**Hand-over note: steel crawler track chassis, 10 t class**

I visited an integrator that builds conveyors and drilling rigs for single customers' sites. Each order gets a different machine on top, so they want one steel crawler track chassis underneath. They expect 40 a year at a middle price: it must outlast farm undercarriages but not cost like mining gear.

**Work**
- Carries 10,000 kg while moving.
- With that load it climbs a 60% grade and turns on the spot, on concrete and on firm soil.
- At least 2 km/h when working and 4.5 km/h between jobs.
- Ground pressure, loaded, no more than 30 kPa.
- Sites are muddy and stony. Ledges can leave a whole side standing on one point.
- It must hold still when oil pressure is lost.

**Size**
- At most 6.5 m long, 3.0 m wide and 4,000 kg.
- At least 450 mm clear of the ground over the middle metre between the tracks.

**What goes on top**
- Two steel sills, 100 mm wide, 4 m long and 750 mm apart between centres. The integrator welds them on wherever the machine needs them.
- Their underside no higher than 800 mm, and at least 50 mm above the running tracks, because decks overhang.

**Supply from the host machine**
- 100 L/min for each side, 250 bar in steady work and 350 bar at most, and a pilot line of 20 to 40 bar. No electricity.
- They bring their own G3/4 working hoses. We supply the drain and pilot hoses, with G1/2 ends.

**On site**
- They cross paved yards with their own bolt-on road pads, four holes on 350 × 57 mm.
- Fitters have spanners and a hand grease gun. Track wear must be taken up with those, and nobody will top up oil in the running gear.

Processes and suppliers are open.

# The design

**Loads from the slope, the turn and the ledge**

1. **Weight.** I reckon with 3,520 kg of chassis under the payload: 13,520 × 9.81 = 132.6 kN, or 66 kN a side. On a ledge one roller bears all 66 kN.
2. **Torque.** The sprocket's pitch radius is 229 mm, and I take 4.5% rolling resistance.
   - A 60% grade asks (0.514 + 0.039) × 132.6 / 2 × 0.229 = 8,400 N m a side.
   - A turn on concrete, friction 0.6, asks (0.6 × 132.6 × 5.09 / (4 × 2.15) + 3.0) × 0.229 = 11,500 N m. Firm soil, at 0.79, asks 14,900.

**Floating on soft ground within 3 m**

3. **Track size.** Shoes 500 wide and 5,090 mm between wheel axes give 132.6 / (2 × 0.5 × 5.09) = 26 kPa. Shoes of 400 give 32.6 kPa and fail. Shoes of 600 pass, but put stones further out from the links. The gauge is 2,150, so the width is 2,650.
4. **Chain.** The pitch is 135 mm, with 86 links a track. The sprocket has 21 teeth and the chain takes every second gap, so each gap works only every other turn. The triple-grouser shoes are bought and have the pad holes.

**Climbing and travelling on 100 L/min**

5. **Two-speed drive.** A 65 cc motor and 53:1 gearbox give 10,700 N m at 250 bar and 15,300 at 350, after 20 bar of line loss and 15% in the drive. They run at 27.5 rpm, 2.3 km/h. At 30 cc it makes 60 rpm, 5.1 km/h. A fixed 65 cc motor misses the travel speed; a fixed 30 cc one gives about 4,900 N m and misses the slope. The bought unit includes a spring-applied brake.
6. **Carrying the pull.** At stall the chain pulls 15,300 / 0.229 = 67 kN. The chain's centre plane lies between the middles of the hub's two tapered roller bearings. The flange sits on a 25.4 mm plate, which two ribs tie to the side frame round the sprocket.

**A deck above the tracks and room below**

7. **Raised crossbeams.** A straight beam between the 400 mm high side frames has its underside at 260, too low, and its top below the tracks. Legs at 55 degrees lift the tops to 685, with 545 underneath. The shoes pass at 615 over the carrier rollers, 70 below the deck.
8. **Three beams, 1,830 apart.** Two would leave the sills a span of 3,660. The tops are plain, since each machine is welded on differently. The tubes are 910 long, so the sills' outer edges, at 425 mm from the middle, stay 30 mm inside the tube's end welds.
9. **Section.** With stiff side frames, the end beam takes 0.98 of the ledge load. Bending in the tube is 0.98 × 66 kN × (1,075 − 375) mm = 45 kN m. A 140 × 10 tube has about 194,000 mm³, so it sees about 230 MPa. A 6 mm wall would see at least 325 before any twist. The legs have 12.7 mm cheeks and 9.53 mm straps, and a plate inside the frame backs every cheek.

**Keeping an 11.6 m chain tight**

10. **Recoil spring.** With the sprocket leading, the idler takes twice the chain pull: 93 kN at rated torque and 134 at stall. The spring, 1,144 N/mm, is fitted 90 mm short, so it holds 103 kN and stays shut in rated work. At stall it gives 27 of its 40 mm; on its stop it bears 149 kN.
11. **Grease adjuster.** An 80 mm piston holds those 149 kN at 149,000 / 5,027 = 29.6 MPa, or 296 bar; its seal and valve are rated for 400. It goes back 30 mm to fit the track and out 80 for wear. That is more than half a pitch, so a link can come out and the adjuster start again. The valve stays behind a window in the frame's outer wall over the whole travel. A 70 mm piston would already stand at 390 bar on the spring's stop, and a blow past that could burst the adjuster beside a fitter. What a blow adds to the 296 bar must still be measured.

**Wheels that nobody tops up**

12. **Rollers.** Eleven a side share the weight at 6 kN each. They stand 435 mm apart, not a multiple of the pitch, so the chain joints do not cross them all together. They run on bronze bushes in oil behind floating face seals. On a ledge a bush bears 33,000 / (40 × 35.5) = 23 MPa.
13. **Side frames.** An 8 mm channel, open below, leaves the hoses and the cylinder's bolt within reach. A closed box twists less but shuts them in.

**Hoses out of the stones' way**

14. Four lines a side run inside the frame and up the first crossbeam to capped ports. DN19 working lines carry the oil at 5.9 m/s. Rubber guards line every hole they pass.

**Making 40 a year**

- Frames and beams: S355, but S690QL for the ties under the recoil springs; laser or plasma cut, folded, sawn and welded. No press tools at this volume. Each channel comes in three lengths that our brake can bend.
- Drive seats: milled after welding, which would pull them. Roller holes are also drilled and tapped then.
- Links: 13,760 a year justify forging dies. 42CrMo4, with draft on both sides of the parting line.
- Idlers and sprockets: cast 42CrMo4. Roller collars: cast ductile iron.
- Roller shells: turned C45. Roller shafts, idler shafts and chain pins: turned 42CrMo4. Carrier shafts: turned C45.
- Bought: drives, shoes, springs, seals, hoses, fittings and screws.

**Assembly and service**

1. Weld the side frames, with the idler guides last on a mandrel so that the frame's other welds do not pull them. Join the frames with the crossbeams.
2. Fill the rollers with oil on the bench and bolt them on, then the chain guards.
3. Bolt in drives and sprockets; connect the hoses; close the covers.
4. Slide idler, spring and cylinder into the fork as one unit, bolt the cylinder from behind and bolt on the stop plates. With the track open, it comes out the same way.
5. Wrap the tracks with the adjuster let back, drive the master pins and pump in grease.

**Check against the brief**

| Target | Verdict |
|---|---|
| 10,000 kg, one side on one point | Missed where the point lies more than about 60 mm outside the links, as summed below; otherwise to be tested. Plate stress is estimated at up to 350 MPa, in the ties under the recoil springs; their S690QL yields at 690, and 690 / 350 = 1.97 |
| 60% grade | Torque met: 8,400 of 10,700 N m. Grip to be tested on soil, missed on concrete: the slope needs a friction of more than 0.6, and concrete is taken at 0.6. There it must climb on rubber road pads; their friction has to be measured, and must lie between 0.6 and 0.81, or the turn on the spot fails |
| Turn on the spot | To be tested: above rated torque, and only 3% under peak on firm soil. On road pads with a friction of 0.81 it asks (0.81 × 132.6 × 5.09 / (4 × 2.15) + 3.0) × 0.229 = 15,200 N m, and the drives stall at 15,300: too close to go by the friction alone, so the turn is tested on the pads as well |
| 2 and 4.5 km/h | Met: 2.3 and 5.1 |
| 30 kPa | Met on average, with the payload centred: 26 |
| 6.5 × 3.0 m | Met: about 5.73 m with the adjuster fully out, 2.65 m |
| 4,000 kg | Specified at 3,520, which is about what the parts add up to; under the limit, to be weighed |
| 450 mm clear | Met: 545 |
| Deck under 800, 50 over the tracks | Met: 685 and 70 |
| Sills | Met within 100 mm lengthwise and 20 mm sideways of the middle: there they rest fully on all three beams, with 10 mm left for their own welds before the tubes' end welds. Missed further off; we ask the buyer how far off any machine needs them |
| Host's oil and hose ends | Met for 100 L/min at 250 and 350 bar, with G3/4 working ports and four loose drain and pilot hoses with G1/2 ends. The drive's maker must confirm that its speed valve shifts at 20 bar |
| Holds without pressure | To be tested on the slope |
| Road pads | Holes met; whatever the pads stand above the grousers comes off the 70 mm under the deck, so it may be 20 mm at most to keep the 50. We ask the buyer how high theirs stand; higher ones need packing under the sills |
| Spanners and grease gun, no oil service | Met for the adjuster's 80 mm of wear; missed after that, since taking out a link needs a pin press. Seal life to be tested; the drives' gear oil still has to be changed. We ask the buyer whether a workshop may come out for both |
| Middle price | Not costed; needs quotes before release |
| Outlasting farm undercarriages | Missed with the present tie rods, whose threads can tire, as summed below. Wear of chain, rollers and sprockets has to be tested in mud and stones |

**What the loads leave open**

- On the ledge, notches such as the legs' inner corners and weld ends may yield a little. Their local stress and the welds' fatigue, which stronger plate does not help, must be worked out, and the corners eased if they fail.
- The ties under the recoil springs are estimated at 280 to 350 MPa, which reaches the yield of S355 plate that thick. So they are cut from S690QL, for 690 / 350 = 1.97 against yield, and their welds need preheat. Strain gauges go there first.
- In a hard turn the spring gives way and unloads its tie rod from 103,000 / 707 = 146 MPa in the 30 mm reliefs beside its threads. The threads govern: 103,000 / 817 / 2 = 63 MPa of amplitude, where M36 endures about 42 (VDI 2230). So the rod needs thicker threads.
- A shoe that carries a whole side on one stone at its edge will bend or break: 66 kN × (250 − 55) mm on about 3,300 mm³ is 3,900 MPa, and steel of 40 HRC bears about 1,250, which is reached with the stone 1,250 × 3,300 / 66,000 = 62 mm outside the links. It is replaced singly, but needs a far stronger section; we ask the buyer how far out a ledge can bear.

The model that follows has nothing yet for sills further off the middle, nor for taking out a link with spanners alone. The stronger shoes and tie rods aren't in it either. Before I release it, those two must be added, the pads' grip and the grease pressure under blows measured, quotes obtained and the questions to the buyer answered.

design.py (build123d, millimetres) builds the pieces and their assembly, and ends with product, the parts list, where each made piece names the folder of its shop programs. Its other words: bodies: what moves as one, the first standing still; joins: how the copies of a body hold; joints: a tree, each at 0 in the pose drawn; stops: copies that meet at the end of a range; loops: pins that close a linkage; couples: gears, screws, belts and cables; rolls: how it runs on the floor; springs: their two ends; cables: drawn only; order: each copy with the way it comes from, and how far; show: about six seconds of the product at work; along: threaded on before the wire is fixed; beside: lies by the product; carries: the load of its use; yearly: how many are made in a year; spec: the ratings, loads, sizes and flows of such a product; drives: what moves each axis; tools: tool points with their payload. Part 1 of 3:

FILE: design.py
"""Steel crawler track chassis, 10 t class, with three raised crossbeams.

x runs across the chassis, y along the tracks from the sprockets toward the idlers, z up.
u is measured across a track from its centre plane, positive away from the middle of the chassis.
"""
import functools
import math
from collections import defaultdict, namedtuple

from build123d import *


# ---------------------------------------------------------------- main sizes
GAUGE = 2150
IDLER_Y = 5090
PAYLOAD = 10000  # kg, on the move
RATED_TORQUE, PEAK_TORQUE = 10700, 15300  # N m at each sprocket with 250 and 350 bar at the host, less 20 bar in lines and valve and 15% in the drive
RIDGE_LOAD, IDLER_LOAD, GREASE_BAR = 66000, 149000, 296  # N on one roller that bears its whole side; N and bar at the idler, at the end of its recoil
SIDES = {"left": -1, "right": 1}
T6, T8, T10, T13, T25, T32, T38 = 6.35, 7.94, 9.53, 12.7, 25.4, 31.75, 38.1  # stock plate
BEND_R, STRAP_R = 18, 22  # inside radius of the bends in the side frames and in the crossbeams
PRESS = 0.08  # interference of press fits
SLIP = 0.04  # play of a shaft in its collar or slide block, and of a spigot
BUSH_PLAY = 0.18  # of a shaft in its bronze bush as turned; pressing the bush in leaves 0.1
END_PLAY = 0.5  # of every wheel along its shaft
LEAD_IN = 0.8  # chamfer at the mouth of a milled seat
FORGE_DRAFT, CAST_DRAFT = 5, 2
M6_HOLE, M10_HOLE, M12_HOLE, M14_HOLE, M16_HOLE = 6.6, 11, 12.5, 15.5, 17.5
COARSE = {6: 1, 10: 1.5, 12: 1.75, 14: 2, 16: 2, 36: 4}  # metric pitches
PLUG_D, PLUG_PITCH, PLUG_L, PLUG_TAP = 16, 1.5, 10, 13  # oil ports M16 x 1.5

# ---------------------------------------------------------------- track
PITCH, LINKS = 135, 86
PIN_D, BUSHING_D, BUSHING_BORE = 22, 36, 22.5
PIN_L, BUSHING_L = 113, 78
MARK_D = 6  # centre mark that tells the master pin
LINK_IN, LINK_SPLIT, LINK_OUT = 18, 36.5, 55  # u of a link's inner face, of its offset and of its outer face
LINK_GAP = 1  # between the overlapping ends of two links
RAIL_H, SOLE_H = 38, 30  # from the pins to the rail and to the shoe
LINK_END_R, LINK_WAIST = 27, 38  # the eyes, and half the length of sole that has the full width
STRUT_W, STRUT_T = 32, 11  # between the nut windows; the rail has the full width only over it
LINK_STOCK = 2.6  # on rail and sole at the parting line
WINDOW_W, WINDOW_LOW, WINDOW_HIGH, NUT_SEAT, NUT_SEAT_R = 24, -13, 20, -15.5, 6  # nut windows
SEAL_BORE, SEAL_DEPTH, SEAL_INSIDE, SEAL_SQUEEZE = 36.6, 7, 27, 1
SHOE_W, SHOE_WEB, GROUSER_H = 500, 6, 19
GROUSER_STEP, GROUSER_ROOT, GROUSER_TIP = 55, 11, 6
LIP_TOP, LIP_END = (-84, -14), (-87, -19)  # the lip that runs over the next shoe
LIP_ROOT = -GROUSER_STEP - GROUSER_ROOT / 2
NOTCH_IN, NOTCH_OUT, NOTCH_R = 16, 57, 5
BOLT_ROW, BOLT_NARROW, BOLT_WIDE = 28.5, 36, 43  # shoe bolts: 72 and 86 across, 57 along
SHOE_BOLTS = [(BOLT_NARROW, BOLT_ROW), (BOLT_WIDE, -BOLT_ROW)]
PAD_HOLE_U, PAD_HOLE_D = 175, 14  # for bolt-on rubber pads, 350 x 57
MUD_HOLE_D, MUD_SLOT_L = 16, 36
TRACK_BOLT_L, TRACK_NUT_W, TRACK_NUT_H = 35, 19, 12
FLEX_BACK, FLEX_IN = 7, 36  # how far a chain joint bends each way
SAG_SHARES = (0.4, 1, 1, 1.15)  # of the four spans of the top run
SPROCKET_PHASE = {"left": 49, "right": 60}  # from the top of each sprocket to the first bushing
MASTER_JOINTS = (1, 1 + LINKS // 2)  # each chain comes in two lengths
SPROCKET_LINKS, IDLER_LINK = 4, LINKS // 2 - 1  # those that follow the first bushing round the sprocket, and the first on the idler
CHAIN_LOOPS = (SPROCKET_LINKS, LINKS - 1)  # the pins between the sprocket's links and the others
PIN_Z = SOLE_H + SHOE_WEB + GROUSER_H
RAIL_Z = PIN_Z + RAIL_H

# ---------------------------------------------------------------- sprocket and travel drive
TEETH = 21  # the chain takes every second gap
LINK_TURN = 720 / TEETH
PITCH_R = PITCH / 2 / math.sin(math.radians(LINK_TURN / 2))
AXLE_Z = PIN_Z + PITCH_R
TIP_R, TOOTH_W, GAP_R, GAP_LIFT, GAP_ANGLE = 242, 28, 19.4, 1, 35
SPROCKET_WEB, SPROCKET_FACE_R = 22, 162
SPROCKET_SPIGOT, SPROCKET_CIRCLE = 250, 282  # drive to sprocket: 12 x M14
MOTOR_SPIGOT, MOTOR_CIRCLE = 210, 250  # drive to frame: H8 bore, 12 x M16
DRIVE_BOLTS, SPIGOT_PLAY = 12, 0.1
MOTOR_FACE_U, MOTOR_FLANGE_T, MOTOR_FLANGE_D = -70, 23, 276
MOTOR_SEAT_D, MOTOR_SEAT_DEPTH = 280, 3  # faced in the drive plate after welding
HUB_FACE_U, HUB_FLANGE_T, HUB_FLANGE_D, HUB_D, HUB_END_U = -SPROCKET_WEB / 2, 24, 312, 244, 148
MOTOR_BACK_U, VALVE_END_U, VALVE_HALF = -110, -232, (45, 88)
MODULE, RING_TEETH, SUN_TEETH = 2.5, 80, (10, 16)
SECOND_RATIO = RING_TEETH / SUN_TEETH[1]
DRIVE_RATIO = (1 + RING_TEETH / SUN_TEETH[0]) * (1 + SECOND_RATIO) - 1
STAGE_U = ((116, 138), (73.5, 105))  # faces of the first and second planets
SPINDLE_D, BEARING_D, BEARING_W, BEARING_U = 160, 220, 38, (-32, 14)  # two tapered roller bearings 32932, back to back
BARREL_D, BARREL_U, MOTOR_ROOM_D, MOTOR_SHAFT_D = 98, (MOTOR_BACK_U + END_PLAY / 2, -52), 128, 22
MOTOR_PISTON_D, MOTOR_PISTON_CIRCLE, SWASH_ANGLE = 20, 72, 17.7  # nine of them sweep 65 cc
PORT_U = -172
BIG, MEDIUM, SMALL = "G3/4", "G1/2", "G1/4"
Fitting = namedtuple("Fitting", "thread pitch stud flats bore hose nut ferrule")
FITTINGS = {BIG: Fitting(26.44, 1.814, 16, 32, 17, 28, 23, 43), MEDIUM: Fitting(20.96, 1.814, 14, 27, 11, 22, 18, 38), SMALL: Fitting(13.16, 1.337, 12, 19, 6, 15, 18, 38)}
PORTS = [(SMALL, -74, -39), (BIG, -27, -15), (BIG, 27, 15), (SMALL, 74, 39)]  # size, place on the valve block with room for a spanner, place in the bundle
HOST_SIZES = {BIG: BIG, SMALL: MEDIUM}  # of the hoses that lead on to the host
ADAPTERS = {(BIG, BIG): "Large adapter", (SMALL, SMALL): "Small adapter", (SMALL, MEDIUM): "Step adapter"}
HOSE_ENDS, BLANKS = {BIG: "Large hose end", MEDIUM: "Medium hose end", SMALL: "Small hose end"}, {BIG: "Large blanking cap", MEDIUM: "Small blanking cap"}
ADAPTER_COLLAR, ADAPTER_HEX, NUT_GAP = 2, 10, 2  # heights over the port's face, and from the hexagon to the swivel nut
ELBOW_D, ELBOW_R = 14, 25  # the tube of a bent hose end

# ---------------------------------------------------------------- rollers
ROLLER_YS = [380 + 435 * k for k in range(11)]
ROLLER_D, ROLLER_FLANGE_D, ROLLER_WAIST_D = 110, 132, 74
ROLLER_TREAD_U, ROLLER_HALF_W = (19, 58), 68
ROLLER_Z = RAIL_Z + ROLLER_D / 2
JOURNAL_D, SHAFT_END_D, THRUST_D, THRUST_W = 40, 35, 47, 32
BUSH_D, BUSH_FLANGE_D, BUSH_FLANGE_T = 48, 57, 3
FACE_SEAL_D, FACE_SEAL_BORE, SEAL_POCKET, SEAL_GAP = 68, 50, 10, 1
SEAT_LIP, SEAT_LIP_DEPTH, RAMP_DEPTH, RAMP_ANGLE = 0.3, 1.5, 3, 10  # the seat of a floating face seal: its retaining lip, and where its ramp starts
TORIC_CORD, TORIC_DEPTH, TORIC_SQUEEZE, RING_CONE, RING_FLOAT = 5.5, 5.4, 0.2, 15, 1.5
OIL_ROOM_D, OIL_WAY_D, CROSS_HOLE_D = 58, PLUG_D - PLUG_PITCH, 4
OIL_GROOVE_W, OIL_GROOVE_DEPTH = 4, 1  # along each bush
SHAFT_CORD, SHAFT_GLAND_DEPTH, SHAFT_GLAND_W, SHAFT_GLAND_AT = 3, 2.3, 4.15, 20  # ISO 3601 gland, so far from a shaft's shoulder
SHAFT_O_RING_UNDER = 5  # its bore under the shaft's diameter
SPRING_PIN_D, SPRING_PIN_L, SPRING_PIN_WALL, SPRING_PIN_CHAMFER, SPRING_PIN_SLOT = 8, 40, 1.5, 1.8, 0.96  # ISO 8752
LOCK_GROOVE_D, LOCK_PIN_AT = 8.1, 13  # the pin lies half in a groove, so far from a shaft's end, and clocks the collar or slide block
HALF_SPIGOT_D, HALF_SPIGOT_L = 64, 4  # centres a roller's halves for welding
COLLAR_D, COLLAR_DISC, COLLAR_L, COLLAR_BOSS_D, COLLAR_BOSS_LOW = 82, 15, 66, 50, 30
COLLAR_FOOT_W, COLLAR_FOOT_T, COLLAR_RISE = 122, 14, 22  # rise: from the axis to the mounting face
COLLAR_BOLT_SPAN, COLLAR_BOLT_AT, SPOT_FACE_D = 84, 49, 30
COLLAR_STOCK = 3  # on both faces of the foot at the parting line
COLLAR_U = ROLLER_HALF_W + SEAL_GAP
BORE_CLIP = (61, 2.15, 2, 49)  # DIN 472 for the 58 bore: groove, its width, thickness, inside
CLIP_GAP, CLIP_LAND = 0.2, 4
CARRIER_YS = [1230 + 1380 * k for k in range(3)]
CARRIER_Z, CARRIER_D = 477, 90
CARRIER_U, CARRIER_L = 56, 124  # outer face of the shell, and its length
CARRIER_RIB_D, CARRIER_RIB_W = 110, 28  # between the links, to guide the top run
CARRIER_HEAD_D, CARRIER_HEAD = 52, 8
CAP_D, CAP_T, CAP_SPIGOT, CAP_CIRCLE = 88, 8, 8, 74
O_RING_BORE, O_RING_CORD, GLAND_DEPTH, GLAND_W = 54, 2, 1.55, 2.65  # ISO 3601 gland on the cap's spigot
POST_T, POST_W = 40, 120

# ---------------------------------------------------------------- idler and tensioner
IDLER_D, IDLER_W, IDLER_RIM, IDLER_WEB = 361, 112, 16, 16
IDLER_RIB_D, IDLER_RIB_W = 404, 30
IDLER_HUB_D, IDLER_HUB_W = 112, 96
IDLER_JOURNAL_D, IDLER_END_D = 50, 45
IDLER_BUSH_D, IDLER_BUSH_SEAT, IDLER_BUSH_FLANGE_D, IDLER_BUSH_RELIEF = 58, 33, 66, 53
IDLER_SEAL_D, IDLER_SEAL_BORE = 88, 71
BLOCK_U = IDLER_HUB_W / 2 + SEAL_GAP
BLOCK_FRONT, BLOCK_BACK, BLOCK_H, BLOCK_OUT_U = 55, 115, 100, 115
GUIDE_GAP, GUIDE_W, GUIDE_T, GUIDE_L, GUIDE_PLAY = 70, 40, 25, 340, 1  # play over and under a slide block's tongue; beside its cheek there is 2
STOP_T, STOP_TAP = 25, 28  # the plates across the guides' ends
ARM_H, ARM_T, ARM_BUTT, ARM_BOLTS = 65, 25, 45, (68, 98)  # measured back from the idler's axis
ADJUST, TAKE_UP, RECOIL = 30, 80, 40  # the adjuster goes back to fit the track, and on as the chain wears; at its stop, a link comes out and it starts again
SPRING_RISE = 14  # of the tensioner's axis over the idler's, so that the spring clears the last roller
SPRING_Z = AXLE_Z + SPRING_RISE
YOKE_BACK, SEAT_TAB_W, SEAT_TAB_PLAY = 215, 100, 3
# The recoil spring gives 103 kN fitted and 149 kN on the stop. With the sprocket leading, the idler takes 93 kN at rated torque, 100 in a turn on the spot and 134 at stall.
SPRING_WIRE, SPRING_D, SPRING_COILS, SPRING_FITTED, SPRING_FREE = 40, 180, 8, 470, 560
SPIGOT_D, SPIGOT_L = 96, 20  # inside both ends of the spring
SHOULDER_D, BOSS_FLANGE = 104, 8  # behind both plates that the spring presses on
CUP_D, CUP_DEPTH, CUP_FLOOR = 80, 118, 30  # the yoke's boss takes the spring nuts and their socket inside the spring
PISTON_D, PISTON_COLLAR_D, PISTON_COLLAR, PISTON_LAP = 80, 92, 36, 35
PILOT_D, PILOT_L, NOSE_D, NOSE_L = 40, 8, 60, 180  # the piston's pilot in the spring post, and the post's nose
ROD_THREAD, ROD_STUD, ROD_BODY_D, ROD_SLIDE_D, ROD_TAIL = 36, 44, 52, 38, 54
STUD_PITCH = 3  # the tie rod's stud has a fine thread, and its tail a coarse one
CYLINDER_D, CYLINDER_BASE, CYLINDER_TAP = 114, 35, 18
ROD_SEAL_D, ROD_SEAL_H, ROD_SEAL_GROOVE, ROD_SEAL_AT = 95, 10, 11, 14
WIPER_D, WIPER_H, WIPER_AT, ROD_BEVEL = 88, 5, 3, 6
VALVE_D, VALVE_PITCH, VALVE_L, VALVE_TAP = 10, 1, 8, 10
VALVE_FLAT, VALVE_SEAT_D, VALVE_WAY_D, GREASE_WAY_D = 44, 20, 6, 20
PISTON_L = ADJUST + TAKE_UP + RECOIL + PISTON_LAP  # it stays in its seal even if it is pumped on until the spring is on its stop
CYLINDER_L = PISTON_L + 2 + CYLINDER_BASE
SPRING_FRONT_Y = IDLER_Y - YOKE_BACK - T38
SPRING_BACK_Y = SPRING_FRONT_Y - SPRING_FITTED
SPRING_POST_Y = SPRING_BACK_Y - T25 - BOSS_FLANGE
PISTON_Y = SPRING_POST_Y - PISTON_COLLAR  # the face of its collar
BULKHEAD_Y = PISTON_Y - ADJUST - CYLINDER_L

# ---------------------------------------------------------------- side frame
FRAME_W, FRAME_TOP = 280, 400
FRAME_YS = (300, 1730, 3480, IDLER_Y + BLOCK_FRONT + TAKE_UP)  # butt welded from three lengths that the brake can bend
STRIP_W, STRIP_T = 50, 16
STRIP_U = COLLAR_U + COLLAR_BOLT_AT
STRIP_Z = ROLLER_Z + COLLAR_RISE
FRAME_LOW = STRIP_Z + STRIP_T
FRAME_H = FRAME_TOP - FRAME_LOW
FRAME_INNER_U = FRAME_W / 2 - T8
FORK_Y, FORK_W = IDLER_Y - 330, 130  # the idler's slot
FORK_CAP_W, FORK_CAP_Y = 224, FORK_Y - 80
GREASE_WINDOW_Y, GREASE_WINDOW_L, GREASE_WINDOW_H = IDLER_Y - 745, 150, 96
RIB_W, RIB_TAPER, RIB_STEP = 45, 110, 100
OUTER_RIB_L, INNER_RIB_L = 640, 430
DIAPHRAGM_LOW, HOSE_HOLE_W, HOSE_HOLE_R, HOSE_HOLE_U = 212, 92, 32, -34  # lower edge of the diaphragms, and the hoses' way through the first two
SPRING_ROOM = 4  # round the tensioner where it passes them
KEEL_TOP, KEEL_LOW, KEEL_W, KEEL_R = 225, 182, 170, 30  # the tie under the spring slopes down from the walls, clear of the roller strips
BULKHEAD_LOW = 215
DRIVE_RIB_Z, DRIVE_RIB_Y, DRIVE_RIB_DEPTH, DRIVE_RIB_TOE = 106, 135, 56, 15  # in line with the roof and the roller strips
HOUSING_R, HOUSING_U, END_PLATE_U = 160, -265, 148
HOUSING_BACK = FRAME_YS[0] - T13
DRIVE_PLATE_U = MOTOR_FACE_U + MOTOR_SEAT_DEPTH - T25
COVER_INSET, LUG_W, LUG_L = 3, 25, 20
COVER_SCREWS = [(y, s * (HOUSING_R - T8 - LUG_W / 2)) for y in (100, 255) for s in (-1, 1)]
SLOT_W, SLOT_H, SLOT_R, SLOT_Z, SLOT_U, SLOT_Y, LINER_T = 38, 108, 12, 280, -112.5, (FRAME_YS[0] + FRAME_YS[1]) / 2, 1.5  # hose ways, which the crimped ends pass
HOSE_U, HOSE_BEND = -10, 120  # their lane inside the frame, and their least bend radius
GUARD_YS = [(ROLLER_YS[k] + ROLLER_YS[k + 1]) / 2 for k in (1, 4, 7, 9)]
GUARD_L, GUARD_TOE_L, GUARD_U, GUARD_LOW, GUARD_R = 210, 130, 64, 66, 10  # they end 25 above the shoes' lips
GUARD_W = STRIP_U + STRIP_W / 2 - GUARD_U
GUARD_BOLT_SPAN, GUARD_RIB_SPAN = 160, 80

# ---------------------------------------------------------------- crossbeams
BEAM_YS = [915 + 1830 * k for k in range(3)]
BEAM, BEAM_WALL, BEAM_CORNER = 140, 10, 20  # its wall and the legs' plates bear a whole side's load on one end roller
CHEEK_YS = [[y + s * (BEAM - T13) / 2 for s in (-1, 1)] for y in BEAM_YS]  # a diaphragm backs each cheek of a leg
BEAM_TOP, FOOT_TOP, LEG_ANGLE = 685, 378, 55
TUBE_L, KNEE_X = 910, 635
SPLICE_LAND, SEAM_ROOT, SEAM_BEVEL, VENT_D = 2, 2, 30, 30  # weld preparations
STRAP_BEVEL = T10 - SEAM_ROOT  # at 45 degrees along both edges of a strap; the weld to the cheek fills it flush
SEAM_Z = (475, 340)  # where the seam between knee and foot meets the upper and the lower edge
DOUBLER_L, DOUBLER_H, DOUBLER_Z = 360, 196, 290
PLUG_WELD_W, PLUG_WELD_H = 90, 96  # window in a doubler, inside the foot
DOUBLER_X = GAUGE / 2 - FRAME_W / 2 - T13
PORT_BLOCK_X, PORT_BLOCK_T, PORT_BLOCK_W, PORT_BLOCK_H, HOSE_OFF = 220, 40, 110, 100, 30
PORT_OFF, PORT_RISE = {BIG: 42, SMALL: 94}, 28  # the ports stand two by two, with room for a spanner
PORT_FACES, PORT_FACE_DEPTH = {BIG: 38, SMALL: 25}, 1  # spot faces to ISO 1179-1
LOOP_D, LOOP_W, LOOP_H, LOOP_R, LOOP_Z = 10, 114, 50, 15, 490  # hose loop

# ---------------------------------------------------------------- the loose hoses
COIL_AT, COIL_R, COIL_STEP, COIL_TIE, COIL_TURNS = (-210, -650), 220, 23, 60, 2
TIE_W = 40
COIL_ENDS = [((-290, -745, -25), (175, -725, -75)), ((-330, -690, -60), (295, -760, -70)),  # both ends of each hose: x, y and where it points
             ((-528, -765, -20), (185, -585, -50)), ((-570, -790, -20), (240, -555, -40))]
BENT_ENDS = (2, 3)  # the hoses whose first end is bent


# ================================================================ sketch helpers
def polar(radius, angle, about=(0, 0)):
    return about[0] + radius * math.cos(math.radians(angle)), about[1] + radius * math.sin(math.radians(angle))


def tan(angle):
    return math.tan(math.radians(angle))


def outline(corners, plane=Plane.XY):
    """A polygon of corners (x, y) or (x, y, radius)."""
    with BuildSketch() as sketch:
        Polygon(*[c[:2] for c in corners], align=None)
        for x, y, radius in (c for c in corners if len(c) > 2):
            fillet(sketch.vertices().sort_by_distance((x, y, 0))[0], radius)
    face = sketch.face()
    return plane * (face if face.normal_at().Z > 0 else -face)


def chamfered(corners):
    """The points of a turned outline of corners (r, z) or (r, z, chamfer)."""
    points = []
    for k, corner in enumerate(corners):
        if len(corner) == 2:
            points.append(corner)
            continue
        for other in (corners[k - 1], corners[(k + 1) % len(corners)]):
            share = corner[2] / math.dist(corner[:2], other[:2])
            points.append(tuple(a + share * (b - a) for a, b in zip(corner[:2], other[:2])))
    return points


def half_section(corners):
    return outline(chamfered(corners), Plane.XZ)


def both_ends(corners):
    """An outline given for z > 0, completed by its mirror image."""
    return corners + [(r, -z, *rest) for r, z, *rest in reversed(corners)]


def ring(outside, bore, start, end):
    with BuildPart() as part:
        revolve(half_section([(bore / 2, start), (outside / 2, start), (outside / 2, end), (bore / 2, end)]), Axis.Z)
    return part.part


def lead_in(d):
    """The chamfer at the mouth of a bore that goes down from the origin."""
    with BuildPart() as mouth:
        revolve(half_section([(0, 0), (d / 2 + LEAD_IN, 0), (d / 2, -LEAD_IN), (0, -LEAD_IN)]), Axis.Z)
    return mouth.part


def drill_depth(pitch, thread_depth):
    return thread_depth + 3 * pitch


def tapped_hole(d, pitch, depth):
    """A blind tapped hole, going down from the origin."""
    core, floor = (d - pitch) / 2, -drill_depth(pitch, depth)
    with BuildPart() as hole:
        revolve(half_section([(0, 0), (d / 2, 0), (d / 2, -depth), (core, -depth), (core, floor), (0, floor - core * tan(31))]), Axis.Z)
    return hole.part


def ramp_r(d, depth):
    return d / 2 - (depth - RAMP_DEPTH) * tan(RAMP_ANGLE)


def seal_seat(d):
    """The seat of a floating face seal, going down from the origin: lead-in, retaining lip, and the ramp that wedges the toric."""
    lip = d / 2 - SEAT_LIP
    with BuildPart() as seat:
        revolve(half_section([(0, 0), (lip + LEAD_IN, 0), (lip, -LEAD_IN), (lip, -SEAT_LIP_DEPTH), (d / 2, -SEAT_LIP_DEPTH), (d / 2, -RAMP_DEPTH),
                              (ramp_r(d, SEAL_POCKET), -SEAL_POCKET), (0, -SEAL_POCKET)]), Axis.Z)
    return seat.part


# ================================================================ track
def link_lane(end):
    """Outline of the half of a link that carries the bushing (end 1) or the pin (end -1), as forged."""
    eye, low, high = (PITCH / 2, 0), -SOLE_H - LINK_STOCK, RAIL_H + LINK_STOCK
    under, over = polar(LINK_END_R, -75, eye), polar(LINK_END_R, 35, eye)
    heel, toe = (under[0] - (under[1] - low) / tan(15), low), (over[0] - (high - over[1]) * tan(35), high)
    with BuildSketch() as lane:
        with BuildLine():
            FilletPolyline(over, toe, (-STRUT_W / 2, high), (-STRUT_W / 2, WINDOW_LOW), (-LINK_WAIST, WINDOW_LOW), (-LINK_WAIST, low), heel, under, radius=4)
            CenterArc(eye, LINK_END_R, -75, 110)
        make_face()
    return lane.face() if end > 0 else lane.face().mirror(Plane.YZ)


def strut_relief():
    """What the die sinks into each flank of a link's strut."""
    with BuildPart() as relief:
        with BuildSketch():
            RectangleRounded(2 * BOLT_ROW, WINDOW_HIGH - WINDOW_LOW - 4, NUT_SEAT_R)
        extrude(amount=LINK_OUT - LINK_SPLIT, taper=-FORGE_DRAFT)
        fillet(relief.edges().group_by(Axis.Z)[0], 3)
    return relief.part


@functools.cache
def link_forging():
    """The right-hand link before machining; x is u, y runs from the pin to the bushing, z toward the rail."""
    parting = Plane.YZ.offset(LINK_SPLIT)
    with BuildPart() as link:
        extrude(parting * link_lane(1), LINK_SPLIT - LINK_IN, dir=(-1, 0, 0), taper=FORGE_DRAFT)
        extrude(parting * link_lane(-1), LINK_OUT - LINK_SPLIT, dir=(1, 0, 0), taper=FORGE_DRAFT)
        with Locations(*[(LINK_SPLIT, end * (LINK_WAIST + PITCH / 2), 0) for end in (-1, 1)]):  # room for the neighbours' ends
            Box(LINK_GAP, PITCH, PITCH, mode=Mode.SUBTRACT)
        middle, height = (WINDOW_LOW + WINDOW_HIGH) / 2, WINDOW_HIGH - WINDOW_LOW
        for way in (-1, 1):
            with BuildSketch(parting):  # nut window
                with Locations((-way * BOLT_ROW, middle)):
                    RectangleRounded(WINDOW_W + 1, height, NUT_SEAT_R + 1)
            extrude(amount=way * (LINK_OUT - LINK_SPLIT + 1), taper=-FORGE_DRAFT, mode=Mode.SUBTRACT)
            with Locations(Plane((LINK_SPLIT + way * STRUT_T / 2, 0, middle), x_dir=(0, 1, 0), z_dir=(way, 0, 0))):
                add(strut_relief(), mode=Mode.SUBTRACT)
    return link.part


SEAL_FLOOR_U = LINK_SPLIT + LINK_GAP / 2 + SEAL_DEPTH
LINK_SEATS = [(BUSHING_D, LINK_IN, PITCH / 2), (PIN_D, SEAL_FLOOR_U, -PITCH / 2)]  # diameter, u of the mouth, y


@functools.cache
def make_right_link():
    with BuildPart() as link:
        add(link_forging())
        split(bisect_by=Plane.XY.offset(RAIL_H), keep=Keep.BOTTOM)
        split(bisect_by=Plane.XY.offset(-SOLE_H), keep=Keep.TOP)
        with BuildSketch(Plane.YZ):
            with Locations((PITCH / 2, 0)):
                Circle(BUSHING_D / 2)
            with Locations((-PITCH / 2, 0)):
                Circle(PIN_D / 2)
            with Locations(*[(y, NUT_SEAT + WINDOW_W / 2) for _, y in SHOE_BOLTS]):  # nut seats
                RectangleRounded(WINDOW_W, WINDOW_W, NUT_SEAT_R)
        extrude(amount=LINK_OUT, mode=Mode.SUBTRACT)
        with BuildSketch(Plane.YZ):  # seal counterbore
            with Locations((-PITCH / 2, 0)):
                Circle(SEAL_BORE / 2)
        extrude(amount=SEAL_FLOOR_U, mode=Mode.SUBTRACT)
        for d, u, y in LINK_SEATS:
            with Locations(Location((u, y, 0), (0, -90, 0))):
                add(lead_in(d), mode=Mode.SUBTRACT)
        with BuildSketch(Plane.XY.offset(-SOLE_H)):
            with Locations(*SHOE_BOLTS):
                Circle(M12_HOLE / 2)
        extrude(amount=SOLE_H + NUT_SEAT + 1, mode=Mode.SUBTRACT)
    return link.part


def make_left_link():
    with BuildPart() as link:
        add(mirror(make_right_link(), Plane.YZ, mode=Mode.PRIVATE))
    return link.part


def shoe_section():
    """Corners (y, z) of the triple-grouser section, from the lip round the grousers and back along the sole."""
    edge, web, tip = GROUSER_STEP + GROUSER_ROOT / 2, -SOLE_H - SHOE_WEB, -PIN_Z
    corners = [LIP_END]
    for y in (-GROUSER_STEP, 0, GROUSER_STEP):
        corners += [(y - GROUSER_ROOT / 2, web, 3), (y - GROUSER_TIP / 2, tip, 2), (y + GROUSER_TIP / 2, tip, 2), (y + GROUSER_ROOT / 2, web, 3)]
    return corners[:-1] + [(edge + 1, -SOLE_H), (-edge, -SOLE_H), LIP_TOP]


def make_shoe():
    with BuildPart() as shoe:
        extrude(outline(shoe_section(), Plane.YZ), SHOE_W / 2, both=True)
        with BuildSketch(Plane.XY):
            with Locations(*[(s * (NOTCH_IN + NOTCH_OUT) / 2, LIP_ROOT) for s in (-1, 1)]):  # the links' eyes pass here
                RectangleRounded(NOTCH_OUT - NOTCH_IN, PITCH / 3, NOTCH_R, align=(Align.CENTER, Align.MAX))
            with Locations(*[(s * u, y) for u, y in SHOE_BOLTS for s in (-1, 1)]):
                Circle(M12_HOLE / 2)
            with GridLocations(2 * PAD_HOLE_U, 2 * BOLT_ROW, 2, 2):
                Circle(PAD_HOLE_D / 2)
            with Locations((0, BOLT_ROW)):
                Circle(MUD_HOLE_D / 2)
            with Locations((0, -BOLT_ROW)):
                SlotOverall(MUD_SLOT_L, MUD_HOLE_D)
        extrude(amount=-PIN_Z, mode=Mode.SUBTRACT)
    return shoe.part


PIN = both_ends([(0, PIN_L / 2), ((PIN_D + PRESS) / 2, PIN_L / 2, 1.5)])


def make_track_pin():
    with BuildPart() as pin:
        revolve(half_section(PIN), Axis.Z)
    return pin.part


def make_master_pin():
    with BuildPart() as pin:
        revolve(half_section(PIN), Axis.Z)
        with Locations((0, 0, PIN_L / 2)):
            Cone(0, MARK_D / 2, MARK_D / 2, align=(Align.CENTER, Align.CENTER, Align.MAX), mode=Mode.SUBTRACT)
    return pin.part


MASTER_BUSHING_L = 2 * LINK_SPLIT - LINK_GAP  # flush with its links, so that the track can be closed


def bushing_outline(length):
    return both_ends([(BUSHING_BORE / 2, length / 2, 0.5), ((BUSHING_D + PRESS) / 2, length / 2, 1)])


def make_bushing():
    with BuildPart() as bushing:
        revolve(half_section(bushing_outline(BUSHING_L)), Axis.Z)
    return bushing.part


def make_master_bushing():
    with BuildPart() as bushing:
        revolve(half_section(bushing_outline(MASTER_BUSHING_L)), Axis.Z)
    return bushing.part


def make_chain_seal(bushing_length):
    """Drawn free: the bushing's end squeezes it."""
    return ring(SEAL_BORE, SEAL_INSIDE, bushing_length / 2 - SEAL_SQUEEZE, SEAL_FLOOR_U)


def make_track_nut():
    half = TRACK_NUT_W / 2
    with BuildPart() as nut:
        extrude(outline(chamfered([(-half, TRACK_NUT_H), (-half, 0, 3.5), (half, 0, 3.5), (half, TRACK_NUT_H)]), Plane.YZ), half, both=True)
        Hole(6)
    return nut.part


# ================================================================ sprocket and travel drive (z is u)
def sprocket_face():
    flank = polar(GAP_R, 90 + GAP_ANGLE)
    mouth = (GAP_R, flank[1] + (GAP_R - flank[0]) * tan(GAP_ANGLE))
    with BuildSketch() as gap:
        with BuildLine():
            CenterArc((0, 0), GAP_R, 90 + GAP_ANGLE, 180 - 2 * GAP_ANGLE)
            Polyline(flank, mouth, (mouth[0], -mouth[1]), (flank[0], -flank[1]))
        make_face()
    with BuildSketch() as wheel:
        Circle(TIP_R)
        with PolarLocations(PITCH_R + GAP_LIFT, TEETH):
            add(gap.sketch, mode=Mode.SUBTRACT)
    return wheel.face()


def sprocket_rim():
    """Half the section of the ring that the teeth stand on; they taper toward their tips."""
    return [(TIP_R + 1, TOOTH_W / 2 - 4), (PITCH_R - BUSHING_D / 2, TOOTH_W / 2)]


@functools.cache
def sprocket_teeth():
    with BuildPart() as teeth:
        extrude(sprocket_face(), TOOTH_W / 2 + 1, taper=CAST_DRAFT)
        mirror(about=Plane.XY)
    return teeth.part


def make_sprocket():
    with BuildPart() as sprocket:
        revolve(half_section(both_ends(sprocket_rim() + [(SPROCKET_FACE_R, TOOTH_W / 2), (SPROCKET_FACE_R, SPROCKET_WEB / 2), (SPROCKET_SPIGOT / 2, SPROCKET_WEB / 2)])), Axis.Z)
        add(sprocket_teeth(), mode=Mode.INTERSECT)
        with Locations(Location((0, 0, -SPROCKET_WEB / 2), (180, 0, 0))):
            add(lead_in(SPROCKET_SPIGOT), mode=Mode.SUBTRACT)
        with Locations(*HUB_HOLES):
            Hole(M14_HOLE / 2)
    return sprocket.part


def planet_places(stage):
    return [polar(MODULE * (RING_TEETH + SUN_TEETH[stage]) / 4, 90 + 120 * k) for k in range(3)]


def planet_d(stage):
    return MODULE * (RING_TEETH - SUN_TEETH[stage]) / 2 - 1


MOTOR_HOLES = [polar(MOTOR_CIRCLE / 2, (k + 0.5) * 360 / DRIVE_BOLTS) for k in range(DRIVE_BOLTS)]
HUB_HOLES = [polar(SPROCKET_CIRCLE / 2, k * 360 / DRIVE_BOLTS) for k in range(DRIVE_BOLTS)]
FLANGE_END_U, SPINDLE_END_U = MOTOR_FACE_U + MOTOR_FLANGE_T, STAGE_U[1][0] - END_PLAY / 2
NUT_U, NUT_PITCH = (BEARING_U[1] + BEARING_W, SPINDLE_END_U - 3), 2
SWASH_U, SWASH_D, PLANET_POST_D, DRIVE_SEAL_D = (-34, 8), 110, 36, (200, 230)
BRAKE_END_U, REAR_COVER_U, GEAR_ROOM_U = BARREL_U[1] - 4, MOTOR_BACK_U - 25, STAGE_U[0][1] + END_PLAY / 2
REAR_SCREWS, REAR_TAP = [polar(82, angle) for angle in (-25, 25, 155, 205)], 24


def make_motor_case():
    """The fixed spindle: spigot, flange, room for the motor, and the posts of the second planets."""
    spigot, bore, post_end = (MOTOR_SPIGOT - SPIGOT_PLAY) / 2, MOTOR_SHAFT_D / 2 + 0.05, STAGE_U[1][1] + END_PLAY / 2
    with BuildPart() as case:
        revolve(half_section([(MOTOR_ROOM_D / 2, MOTOR_BACK_U), (spigot, MOTOR_BACK_U, 2), (spigot, MOTOR_FACE_U), (MOTOR_FLANGE_D / 2, MOTOR_FACE_U, 1), (MOTOR_FLANGE_D / 2, FLANGE_END_U, 1),
                              (DRIVE_SEAL_D[0] / 2 - 2, FLANGE_END_U), (DRIVE_SEAL_D[0] / 2 - 8, BEARING_U[0]), (SPINDLE_D / 2, BEARING_U[0]), (SPINDLE_D / 2, SPINDLE_END_U),
                              (bore, SPINDLE_END_U), (bore, SWASH_U[1]), (SWASH_D / 2, SWASH_U[1]), (SWASH_D / 2, BRAKE_END_U), (MOTOR_ROOM_D / 2, BRAKE_END_U)]), Axis.Z)
        with Locations(*planet_places(1)):
            add(ring(PLANET_POST_D, 0, SPINDLE_END_U, post_end))
            add(ring(PLANET_POST_D + 12, 0, post_end, post_end + 2))
        with Locations(*MOTOR_HOLES):
            Hole(8)
        with Locations(*REAR_SCREWS):
            add(ring(12, 0, MOTOR_BACK_U, MOTOR_BACK_U + REAR_TAP), mode=Mode.SUBTRACT)
    return case.part


def make_valve_block():
    """Rear cover and valve block with the counterbalance spool, two relief valves and four ports."""
    with BuildPart() as block:
        add(ring(MOTOR_SPIGOT - 14, 0, REAR_COVER_U, MOTOR_BACK_U))
        with Locations(*REAR_SCREWS):
            Hole(M12_HOLE / 2)
        with BuildSketch(Plane.XY.offset(REAR_COVER_U)):
            RectangleRounded(2 * VALVE_HALF[0], 2 * VALVE_HALF[1], 6)
        extrude(amount=VALVE_END_U - REAR_COVER_U)
        with Locations((-15, 0, PORT_U)):
            Cylinder(20, 2 * VALVE_HALF[1] + 12, rotation=(90, 0, 0))
        with BuildSketch(Plane.XZ):
            with Locations((10, VALVE_END_U + 20)):
                RegularPolygon(14, 6, major_radius=False)
        extrude(amount=VALVE_HALF[1] + 8, both=True)
        for size, place, _ in PORTS:
            with Locations(Plane.YZ.offset(VALVE_HALF[0]) * Pos(place, PORT_U)):
                Hole(FITTINGS[size].thread / 2, FITTINGS[size].stud + 3)
    return block.part


def make_swash_plate():
    with BuildPart() as plate:
        add(ring(SWASH_D, MOTOR_SHAFT_D + 10, *SWASH_U))
        split(bisect_by=Plane.XY.offset(sum(SWASH_U) / 2 - 2).rotated((0, SWASH_ANGLE, 0)))
    return plate.part


def make_brake_pack():
    """Spring-applied plates and their release piston, round the cylinder barrel."""
    with BuildPart() as pack:
        add(ring(MOTOR_ROOM_D, BARREL_D + 6, MOTOR_BACK_U, BRAKE_END_U))
        for k in range(4):
            add(ring(MOTOR_ROOM_D - 8, BARREL_D + 1, BRAKE_END_U - 5 - 6 * k, BRAKE_END_U - 2 - 6 * k))
    return pack.part


def make_motor_rotor():
    """Cylinder barrel with nine pistons, shaft and first sun."""
    with BuildPart() as rotor:
        add(ring(BARREL_D, 0, *BARREL_U))
        add(ring(MOTOR_SHAFT_D, 0, BARREL_U[1], STAGE_U[0][0]))
        add(ring(MODULE * SUN_TEETH[0] - 1, 0, *STAGE_U[0]))
        with BuildSketch(Plane.XY.offset(BARREL_U[1])):
            with PolarLocations(MOTOR_PISTON_CIRCLE / 2, 9):
                Circle(MOTOR_PISTON_D / 2)
        extrude(amount=21)
    return rotor.part


def make_planet_carrier():
    """First-stage carrier with its three planets and the second sun."""
    with BuildPart() as carrier:
        add(ring(MODULE * SUN_TEETH[1] - 1, MOTOR_SHAFT_D + 0.2, STAGE_U[1][0], STAGE_U[1][1] + 3))
        add(ring(SPINDLE_D, MOTOR_SHAFT_D + 4, STAGE_U[1][1] + 3, STAGE_U[0][0]))
        with BuildSketch(Plane.XY.offset(STAGE_U[0][0])):
            with Locations(*planet_places(0)):
                Circle(planet_d(0) / 2)
        extrude(amount=STAGE_U[0][1] - STAGE_U[0][0])
    return carrier.part


def make_second_planet():
    return ring(planet_d(1), PLANET_POST_D + 0.1, *STAGE_U[1])


def make_main_bearing():
    return ring(BEARING_D - 0.1, SPINDLE_D, 0, BEARING_W)


def make_ring_nut():
    return ring(SPINDLE_D + 24, SPINDLE_D, *NUT_U)


def make_drive_seal():
    return ring(DRIVE_SEAL_D[1], DRIVE_SEAL_D[0], FLANGE_END_U, BEARING_U[0] - 2)


def make_drive_hub():
    """The turning hub: sprocket flange, bearing seats, ring gear and end cover."""
    spigot, back = (SPROCKET_SPIGOT - SPIGOT_PLAY) / 2, HUB_FACE_U - HUB_FLANGE_T
    rib, gear = (BEARING_U[0] + BEARING_W + 0.1, BEARING_U[1] - 0.1), MODULE * RING_TEETH / 2
    with BuildPart() as hub:
        revolve(half_section([(DRIVE_SEAL_D[1] / 2 + 0.1, FLANGE_END_U + 2), (HUB_D / 2, FLANGE_END_U + 2), (spigot, back), (HUB_FLANGE_D / 2, back, 1), (HUB_FLANGE_D / 2, HUB_FACE_U, 1), (spigot, HUB_FACE_U),
                              (spigot, 2 - HUB_FACE_U, 2), (HUB_D / 2, 2 - HUB_FACE_U), (HUB_D / 2, HUB_END_U, 2), (HUB_D / 2 - 12, HUB_END_U), (HUB_D / 2 - 18, HUB_END_U + 4), (0, HUB_END_U + 4),
                              (0, GEAR_ROOM_U), (gear, GEAR_ROOM_U), (gear, NUT_U[1]), (BEARING_D / 2, NUT_U[1]), (BEARING_D / 2, rib[1]), (BEARING_D / 2 - 8, rib[1]), (BEARING_D / 2 - 8, rib[0]),
                              (BEARING_D / 2, rib[0]), (BEARING_D / 2, BEARING_U[0] - 1.9), (DRIVE_SEAL_D[1] / 2 + 0.1, BEARING_U[0] - 1.9)]), Axis.Z)
        with Locations(*HUB_HOLES):
            Hole(7)
        with BuildSketch(Plane.XY.offset(HUB_END_U + 4)):  # fill and drain plugs
            with PolarLocations(70, 2):
                Circle(11)
                RegularPolygon(4, 6, major_radius=False, mode=Mode.SUBTRACT)
        extrude(amount=3)
    return hub.part


# ================================================================ rollers (z along the shaft)
ROLLER_FLOOR = ROLLER_HALF_W - SEAL_POCKET  # of the seal pockets
OIL_ROOM_U = (THRUST_W + END_PLAY) / 2  # the shaft's collar runs between the two bushes
BORE_GROOVE_U = (ROLLER_FLOOR - CLIP_LAND - BORE_CLIP[1], ROLLER_FLOOR - CLIP_LAND)  # a circlip backs each bush against its side thrust
BUSH_FACE_U = BORE_GROOVE_U[0] - CLIP_GAP / 2
BUSH_L = BUSH_FACE_U - OIL_ROOM_U


SPIGOT_JOINT = [(OIL_ROOM_D / 2, -HALF_SPIGOT_L), ((HALF_SPIGOT_D - SLIP) / 2, -HALF_SPIGOT_L, 0.5), ((HALF_SPIGOT_D - SLIP) / 2, 0)]
SOCKET_JOINT = [(OIL_ROOM_D / 2, HALF_SPIGOT_L + 0.5), (HALF_SPIGOT_D / 2, HALF_SPIGOT_L + 0.5), (HALF_SPIGOT_D / 2, 0, 0.3)]


def roller_half_outline(joint_face):
    waist, tread, flange, bore = ROLLER_WAIST_D / 2, ROLLER_D / 2, ROLLER_FLANGE_D / 2, BUSH_D / 2
    (inner, outer), room, seat = ROLLER_TREAD_U, OIL_ROOM_D / 2, BUSH_FACE_U - BUSH_FLANGE_T
    groove, (near, far) = BORE_CLIP[0] / 2, BORE_GROOVE_U
    return [*joint_face, (waist, 0, 4), (waist, inner - 7), (tread, inner - 2, 2), (tread, outer), (flange, outer + 3), (flange, ROLLER_HALF_W, 2),
            (room, ROLLER_HALF_W), (room, far), (groove, far), (groove, near), (room, near), (room, seat), (bore, seat, 1), (bore, OIL_ROOM_U), (room, OIL_ROOM_U)]


def roller_half(joint_face):
    with BuildPart() as half:
        revolve(half_section(roller_half_outline(joint_face)), Axis.Z)
        with Locations((0, 0, ROLLER_HALF_W)):
            add(seal_seat(FACE_SEAL_D), mode=Mode.SUBTRACT)
    return half.part


def make_roller_half():
    return roller_half(SOCKET_JOINT)


def make_spigot_half():
    return roller_half(SPIGOT_JOINT)


def bush_outline(mouth, bore, outside, flange, thickness, length):
    r = (outside + PRESS) / 2
    return [(mouth / 2, 0, 0.5), (flange / 2, 0), (flange / 2, thickness), (r, thickness), (r, length, 0.5), (bore / 2, length, 0.5)]


ROLLER_BUSH = bush_outline(JOURNAL_D, JOURNAL_D, BUSH_D, BUSH_FLANGE_D, BUSH_FLANGE_T, BUSH_L)


def grooved_bush(corners, bore):
    with BuildPart() as bush:
        revolve(half_section(corners), Axis.Z)
        Box(bore / 2 + OIL_GROOVE_DEPTH, OIL_GROOVE_W, corners[4][1], align=(Align.MIN, Align.CENTER, Align.MIN), mode=Mode.SUBTRACT)
    return bush.part


def make_roller_bush():
    return grooved_bush(ROLLER_BUSH, JOURNAL_D)


def shaft_end(journal, seat, shoulder, end):
    """From the end of a journal over the seat for a collar or slide block, with the gland of its O-ring."""
    r, root, gland = (seat - SLIP) / 2, seat / 2 - SHAFT_GLAND_DEPTH, shoulder + SHAFT_GLAND_AT
    return [((journal - BUSH_PLAY) / 2, shoulder, 1), (r, shoulder), (r, gland), (root, gland), (root, gland + SHAFT_GLAND_W), (r, gland + SHAFT_GLAND_W), (r, end, 1), (0, end)]


def fixed_shaft(corners, seat, ends, outlets):
    """The oil way runs right through, so that air leaves at one end while oil goes in at the other; each seated end has a plug and a lock pin's groove."""
    with BuildPart() as shaft:
        revolve(half_section(corners), Axis.Z)
        Hole(OIL_WAY_D / 2)
        for end in ends:
            way = math.copysign(1, end)
            add(ring(PLUG_D, 0, end - way * PLUG_TAP, end), mode=Mode.SUBTRACT)
            with Locations((-seat / 2, 0, end - way * LOCK_PIN_AT)):
                Cylinder(LOCK_GROOVE_D / 2, seat, rotation=(90, 0, 0), mode=Mode.SUBTRACT)
        with BuildSketch(Plane.XZ):  # cross holes, where the shaft is least bent
            with Locations(*[(0, z) for z in outlets]):
                Circle(CROSS_HOLE_D / 2)
        extrude(amount=-seat, mode=Mode.SUBTRACT)
    return shaft.part


ROLLER_SHAFT_END = COLLAR_U + COLLAR_L
ROLLER_SHAFT = both_ends([(THRUST_D / 2, THRUST_W / 2), ((JOURNAL_D - BUSH_PLAY) / 2, THRUST_W / 2), *shaft_end(JOURNAL_D, SHAFT_END_D, COLLAR_U + SEAL_POCKET, ROLLER_SHAFT_END)])
ROLLER_OUTLETS = (-ROLLER_HALF_W, 0, ROLLER_HALF_W)  # into the oil room and both face seals


def make_roller_shaft():
    return fixed_shaft(ROLLER_SHAFT, SHAFT_END_D, (-ROLLER_SHAFT_END, ROLLER_SHAFT_END), ROLLER_OUTLETS)


def collar_casting(stock=0):
    """Parted between the seal disc and the foot; stock lies on the disc's face."""
    half, low, top, boss = COLLAR_FOOT_W / 2, COLLAR_RISE - COLLAR_FOOT_T - COLLAR_STOCK, COLLAR_RISE + COLLAR_STOCK, COLLAR_BOSS_D / 2
    with BuildPart() as collar:
        with BuildSketch(Plane.XY.offset(COLLAR_DISC)):
            Circle(COLLAR_D / 2)
        extrude(amount=-COLLAR_DISC - stock, taper=CAST_DRAFT)
        foot = outline([(half, top, 4), (-half, top, 4), (-half, low, 6), (-boss, low, 3), (-boss, -COLLAR_BOSS_LOW, 7), (boss, -COLLAR_BOSS_LOW, 7), (boss, low, 3), (half, low, 6)], Plane.XY.offset(COLLAR_DISC))
        extrude(foot, COLLAR_L - COLLAR_DISC, taper=CAST_DRAFT)
    return collar.part


def make_roller_collar():
    with BuildPart() as collar:
        add(collar_casting())
        with Locations((0, COLLAR_RISE, COLLAR_DISC)):  # mounting face
            Box(2 * COLLAR_FOOT_W, COLLAR_D, COLLAR_L, align=(Align.CENTER, Align.MIN, Align.MIN), mode=Mode.SUBTRACT)
        Hole(SHAFT_END_D / 2)
        for z, cavity in ((0, seal_seat(FACE_SEAL_D)), (SEAL_POCKET, lead_in(SHAFT_END_D))):
            with Locations(Location((0, 0, z), (180, 0, 0))):
                add(cavity, mode=Mode.SUBTRACT)
        with Locations(Plane.YZ * Pos(-SHAFT_END_D / 2, COLLAR_L - LOCK_PIN_AT)):
            Hole(SPRING_PIN_D / 2)
        with Locations(*[Plane.XZ.offset(COLLAR_FOOT_T - COLLAR_RISE + 2 * COLLAR_STOCK) * Pos(s * COLLAR_BOLT_SPAN / 2, COLLAR_BOLT_AT) for s in (-1, 1)]):
            CounterBoreHole(M14_HOLE / 2, SPOT_FACE_D / 2, 2 * COLLAR_STOCK)
    return collar.part


def seal_ring(seat, bore):
    """One lapped iron ring of a floating face seal; z = 0 at its seat's mouth. It floats clear of the floor, and the toric bears on its cone."""
    face, back, flange = SEAL_GAP / 2, RING_FLOAT - SEAL_POCKET, seat / 2 - 1.5
    cone = lambda z: ramp_r(seat, TORIC_DEPTH) - TORIC_CORD * (1 - TORIC_SQUEEZE) + (z + TORIC_DEPTH) * tan(RING_CONE)
    with BuildPart() as seal:
        revolve(half_section([(bore / 2, back), (cone(back), back), (cone(face - 2), face - 2), (flange, face - 2), (flange, face), (flange - 3, face), (bore / 2, face - 1)]), Axis.Z)
    return seal.part


def seal_toric(seat):
    """Drawn free: wedged between the seat's ramp and the ring's cone, it presses the lapped faces together."""
    with BuildPart() as toric:
        with Locations((0, 0, -TORIC_DEPTH)):
            Torus(ramp_r(seat, TORIC_DEPTH) - TORIC_CORD * (1 - TORIC_SQUEEZE) / 2, TORIC_CORD / 2)
    return toric.part


def make_roller_seal():
    return seal_ring(FACE_SEAL_D, FACE_SEAL_BORE)


def make_roller_toric():
    return seal_toric(FACE_SEAL_D)

# carrier roller: z = 0 at the face toward its collar, and the shell runs to -CARRIER_L
CARRIER_ROOM = CAP_SPIGOT + CARRIER_HEAD + END_PLAY + BUSH_FLANGE_T  # the shaft's head runs between the cap and a bush
CARRIER_BUSH_Z = (-SEAL_POCKET, CARRIER_ROOM - BUSH_FLANGE_T - CARRIER_L)  # the two flange faces
CAP_HOLES, CAP_TAP = [polar(CAP_CIRCLE / 2, 120 * k) for k in range(3)], 12
CAP_CLEAR = 0.1


def carrier_shell_outline():
    r, bore, room = CARRIER_D / 2, BUSH_D / 2, OIL_ROOM_D / 2
    near, far = -SEAL_POCKET - BUSH_FLANGE_T, CARRIER_ROOM - CARRIER_L
    rib, foot, crest = CARRIER_RIB_D / 2, CARRIER_RIB_W / 2, CARRIER_RIB_W / 2 - 3
    return [(room, -CARRIER_L, 1), (r, -CARRIER_L, 2), (r, -CARRIER_U - foot), (rib, -CARRIER_U - crest), (rib, crest - CARRIER_U), (r, foot - CARRIER_U), (r, 0, 2),
            (room, 0), (room, near), (bore, near, 1), (bore, far, 1), (room, far)]


def make_carrier_shell():
    with BuildPart() as shell:
        revolve(half_section(carrier_shell_outline()), Axis.Z)
        add(seal_seat(FACE_SEAL_D), mode=Mode.SUBTRACT)
        with Locations(*[Location((x, y, -CARRIER_L), (180, 0, 0)) for x, y in CAP_HOLES]):
            add(tapped_hole(6, COARSE[6], CAP_TAP), mode=Mode.SUBTRACT)
    return shell.part


CARRIER_HEAD_Z, CARRIER_SHAFT_END = CARRIER_BUSH_Z[1] - END_PLAY / 2, SEAL_GAP + COLLAR_L
CARRIER_OUTLETS = (sum(CARRIER_BUSH_Z) / 2, 0)  # between the bushes, and into the face seal
CARRIER_SHAFT = [(0, CARRIER_HEAD_Z - CARRIER_HEAD), (CARRIER_HEAD_D / 2, CARRIER_HEAD_Z - CARRIER_HEAD, 1), (CARRIER_HEAD_D / 2, CARRIER_HEAD_Z), ((JOURNAL_D - BUSH_PLAY) / 2, CARRIER_HEAD_Z),
                 *shaft_end(JOURNAL_D, SHAFT_END_D, SEAL_GAP + SEAL_POCKET, CARRIER_SHAFT_END)]


def make_carrier_shaft():
    return fixed_shaft(CARRIER_SHAFT, SHAFT_END_D, (CARRIER_SHAFT_END,), CARRIER_OUTLETS)


CAP_SPIGOT_R, GLAND_R, GLAND_Z = (OIL_ROOM_D - CAP_CLEAR) / 2, OIL_ROOM_D / 2 - GLAND_DEPTH, ((CAP_SPIGOT - GLAND_W) / 2, (CAP_SPIGOT + GLAND_W) / 2)
CARRIER_CAP = [(0, -CAP_T), (CAP_D / 2, -CAP_T, 1), (CAP_D / 2, 0), (CAP_SPIGOT_R, 0), (CAP_SPIGOT_R, GLAND_Z[0]), (GLAND_R, GLAND_Z[0]), (GLAND_R, GLAND_Z[1]), (CAP_SPIGOT_R, GLAND_Z[1]),
               (CAP_SPIGOT_R, CAP_SPIGOT, 0.5), (0, CAP_SPIGOT)]


def make_carrier_cap():
    with BuildPart() as cap:
        revolve(half_section(CARRIER_CAP), Axis.Z)
        Hole(PLUG_D / 2)
        with Locations(*CAP_HOLES):
            Hole(M6_HOLE / 2)
    return cap.part


def make_o_ring(bore, cord):
    with BuildPart() as o_ring:
        Torus((bore + cord) / 2, cord / 2)
    return o_ring.part


POST_H, POST_TAP = CARRIER_Z - COLLAR_RISE - FRAME_TOP, 20


def make_carrier_post():
    with BuildPart() as post:
        Box(POST_T, POST_W, POST_H, align=(Align.CENTER, Align.CENTER, Align.MIN))
        with Locations(*[(0, s * COLLAR_BOLT_SPAN / 2, POST_H) for s in (-1, 1)]):
            add(tapped_hole(14, COARSE[14], POST_TAP), mode=Mode.SUBTRACT)
    return post.part


# ================================================================ idler and tensioner
IDLER_FLOOR, BLOCK_FLOOR = IDLER_HUB_W / 2 - SEAL_POCKET, BLOCK_U + SEAL_POCKET  # of the seal pockets


def idler_section(stock=0):
    """Half the outside of the wheel, from the rib to the hub's face."""
    rib, tread, hub, side = IDLER_RIB_D / 2, IDLER_D / 2, IDLER_HUB_D / 2, IDLER_W / 2
    lean = tan(CAST_DRAFT)
    return [(rib, 0), (rib - 1, IDLER_RIB_W / 2 - 2, 3), (tread, IDLER_RIB_W / 2 + 1, 2), (tread - (side - IDLER_RIB_W / 2) * lean / 2, side, 3), (tread - IDLER_RIM + 2, side, 3), (tread - IDLER_RIM - 4, IDLER_WEB / 2, 10),
            (hub + 3, IDLER_WEB / 2, 10), (hub - stock * lean, IDLER_HUB_W / 2 + stock)]


def make_idler():  # the tread stays as cast, since it is larger than the lathe's swing
    with BuildPart() as idler:
        revolve(outline(both_ends(idler_section() + [(IDLER_BUSH_D / 2, IDLER_HUB_W / 2)])[:-1], Plane.XZ), Axis.Z)
        for u, cavity in ((IDLER_HUB_W / 2, seal_seat(IDLER_SEAL_D)), (IDLER_FLOOR, lead_in(IDLER_BUSH_D))):
            with Locations(Pos(0, 0, u), Location((0, 0, -u), (180, 0, 0))):
                add(cavity, mode=Mode.SUBTRACT)
    return idler.part


THRUST_NOSE = BLOCK_FLOOR - IDLER_FLOOR - END_PLAY / 2  # the bush's flange reaches through the face seal and takes side thrust to the slide block
IDLER_BUSH = [*bush_outline(IDLER_BUSH_RELIEF, IDLER_JOURNAL_D, IDLER_BUSH_D, IDLER_BUSH_FLANGE_D, THRUST_NOSE, THRUST_NOSE + IDLER_BUSH_SEAT),
              (IDLER_JOURNAL_D / 2, THRUST_NOSE), (IDLER_BUSH_RELIEF / 2, THRUST_NOSE)]


def make_idler_bush():
    with BuildPart() as bush:
        add(grooved_bush(IDLER_BUSH, IDLER_JOURNAL_D))
        with Locations(Plane.XZ * Pos(0, THRUST_NOSE / 2)):  # oil passes through the nose to the face seal
            Hole(CROSS_HOLE_D / 2)
    return bush.part


IDLER_SHAFT = both_ends(shaft_end(IDLER_JOURNAL_D, IDLER_END_D, BLOCK_FLOOR, BLOCK_OUT_U))
IDLER_OUTLETS = (-IDLER_HUB_W / 2, 0, IDLER_HUB_W / 2)  # between the bushes, and into both their noses


def make_idler_shaft():
    return fixed_shaft(IDLER_SHAFT, IDLER_END_D, (-BLOCK_OUT_U, BLOCK_OUT_U), IDLER_OUTLETS)


def make_idler_seal():
    return seal_ring(IDLER_SEAL_D, IDLER_SEAL_BORE)


def make_idler_toric():
    return seal_toric(IDLER_SEAL_D)


BLOCK_TONGUE = GUIDE_GAP - 2 * GUIDE_PLAY
ARM_U, BLOCK_TAP = BLOCK_OUT_U - ARM_T, 20


def make_slide_block():
    """z is u and x runs along the track: a tongue between the guide bars, and behind it the yoke's arm."""
    with BuildPart() as block:
        with Locations((-BLOCK_BACK, 0, BLOCK_U)):
            Box(BLOCK_FRONT + BLOCK_BACK, BLOCK_H, ARM_U - BLOCK_U, align=(Align.MIN, Align.CENTER, Align.MIN))
        with Locations((-ARM_BUTT, 0, ARM_U)):
            Box(BLOCK_FRONT + ARM_BUTT, BLOCK_TONGUE, ARM_T, align=(Align.MIN, Align.CENTER, Align.MIN))
        Hole(IDLER_END_D / 2)
        for u, cavity in ((BLOCK_U, seal_seat(IDLER_SEAL_D)), (BLOCK_FLOOR, lead_in(IDLER_END_D))):
            with Locations(Location((0, 0, u), (180, 0, 0))):
                add(cavity, mode=Mode.SUBTRACT)
        with Locations(Plane.XZ * Pos(-IDLER_END_D / 2, BLOCK_OUT_U - LOCK_PIN_AT)):
            Hole(SPRING_PIN_D / 2)
        with Locations(*[(-back, 0, ARM_U) for back in ARM_BOLTS]):
            add(tapped_hole(14, COARSE[14], BLOCK_TAP), mode=Mode.SUBTRACT)
    return block.part
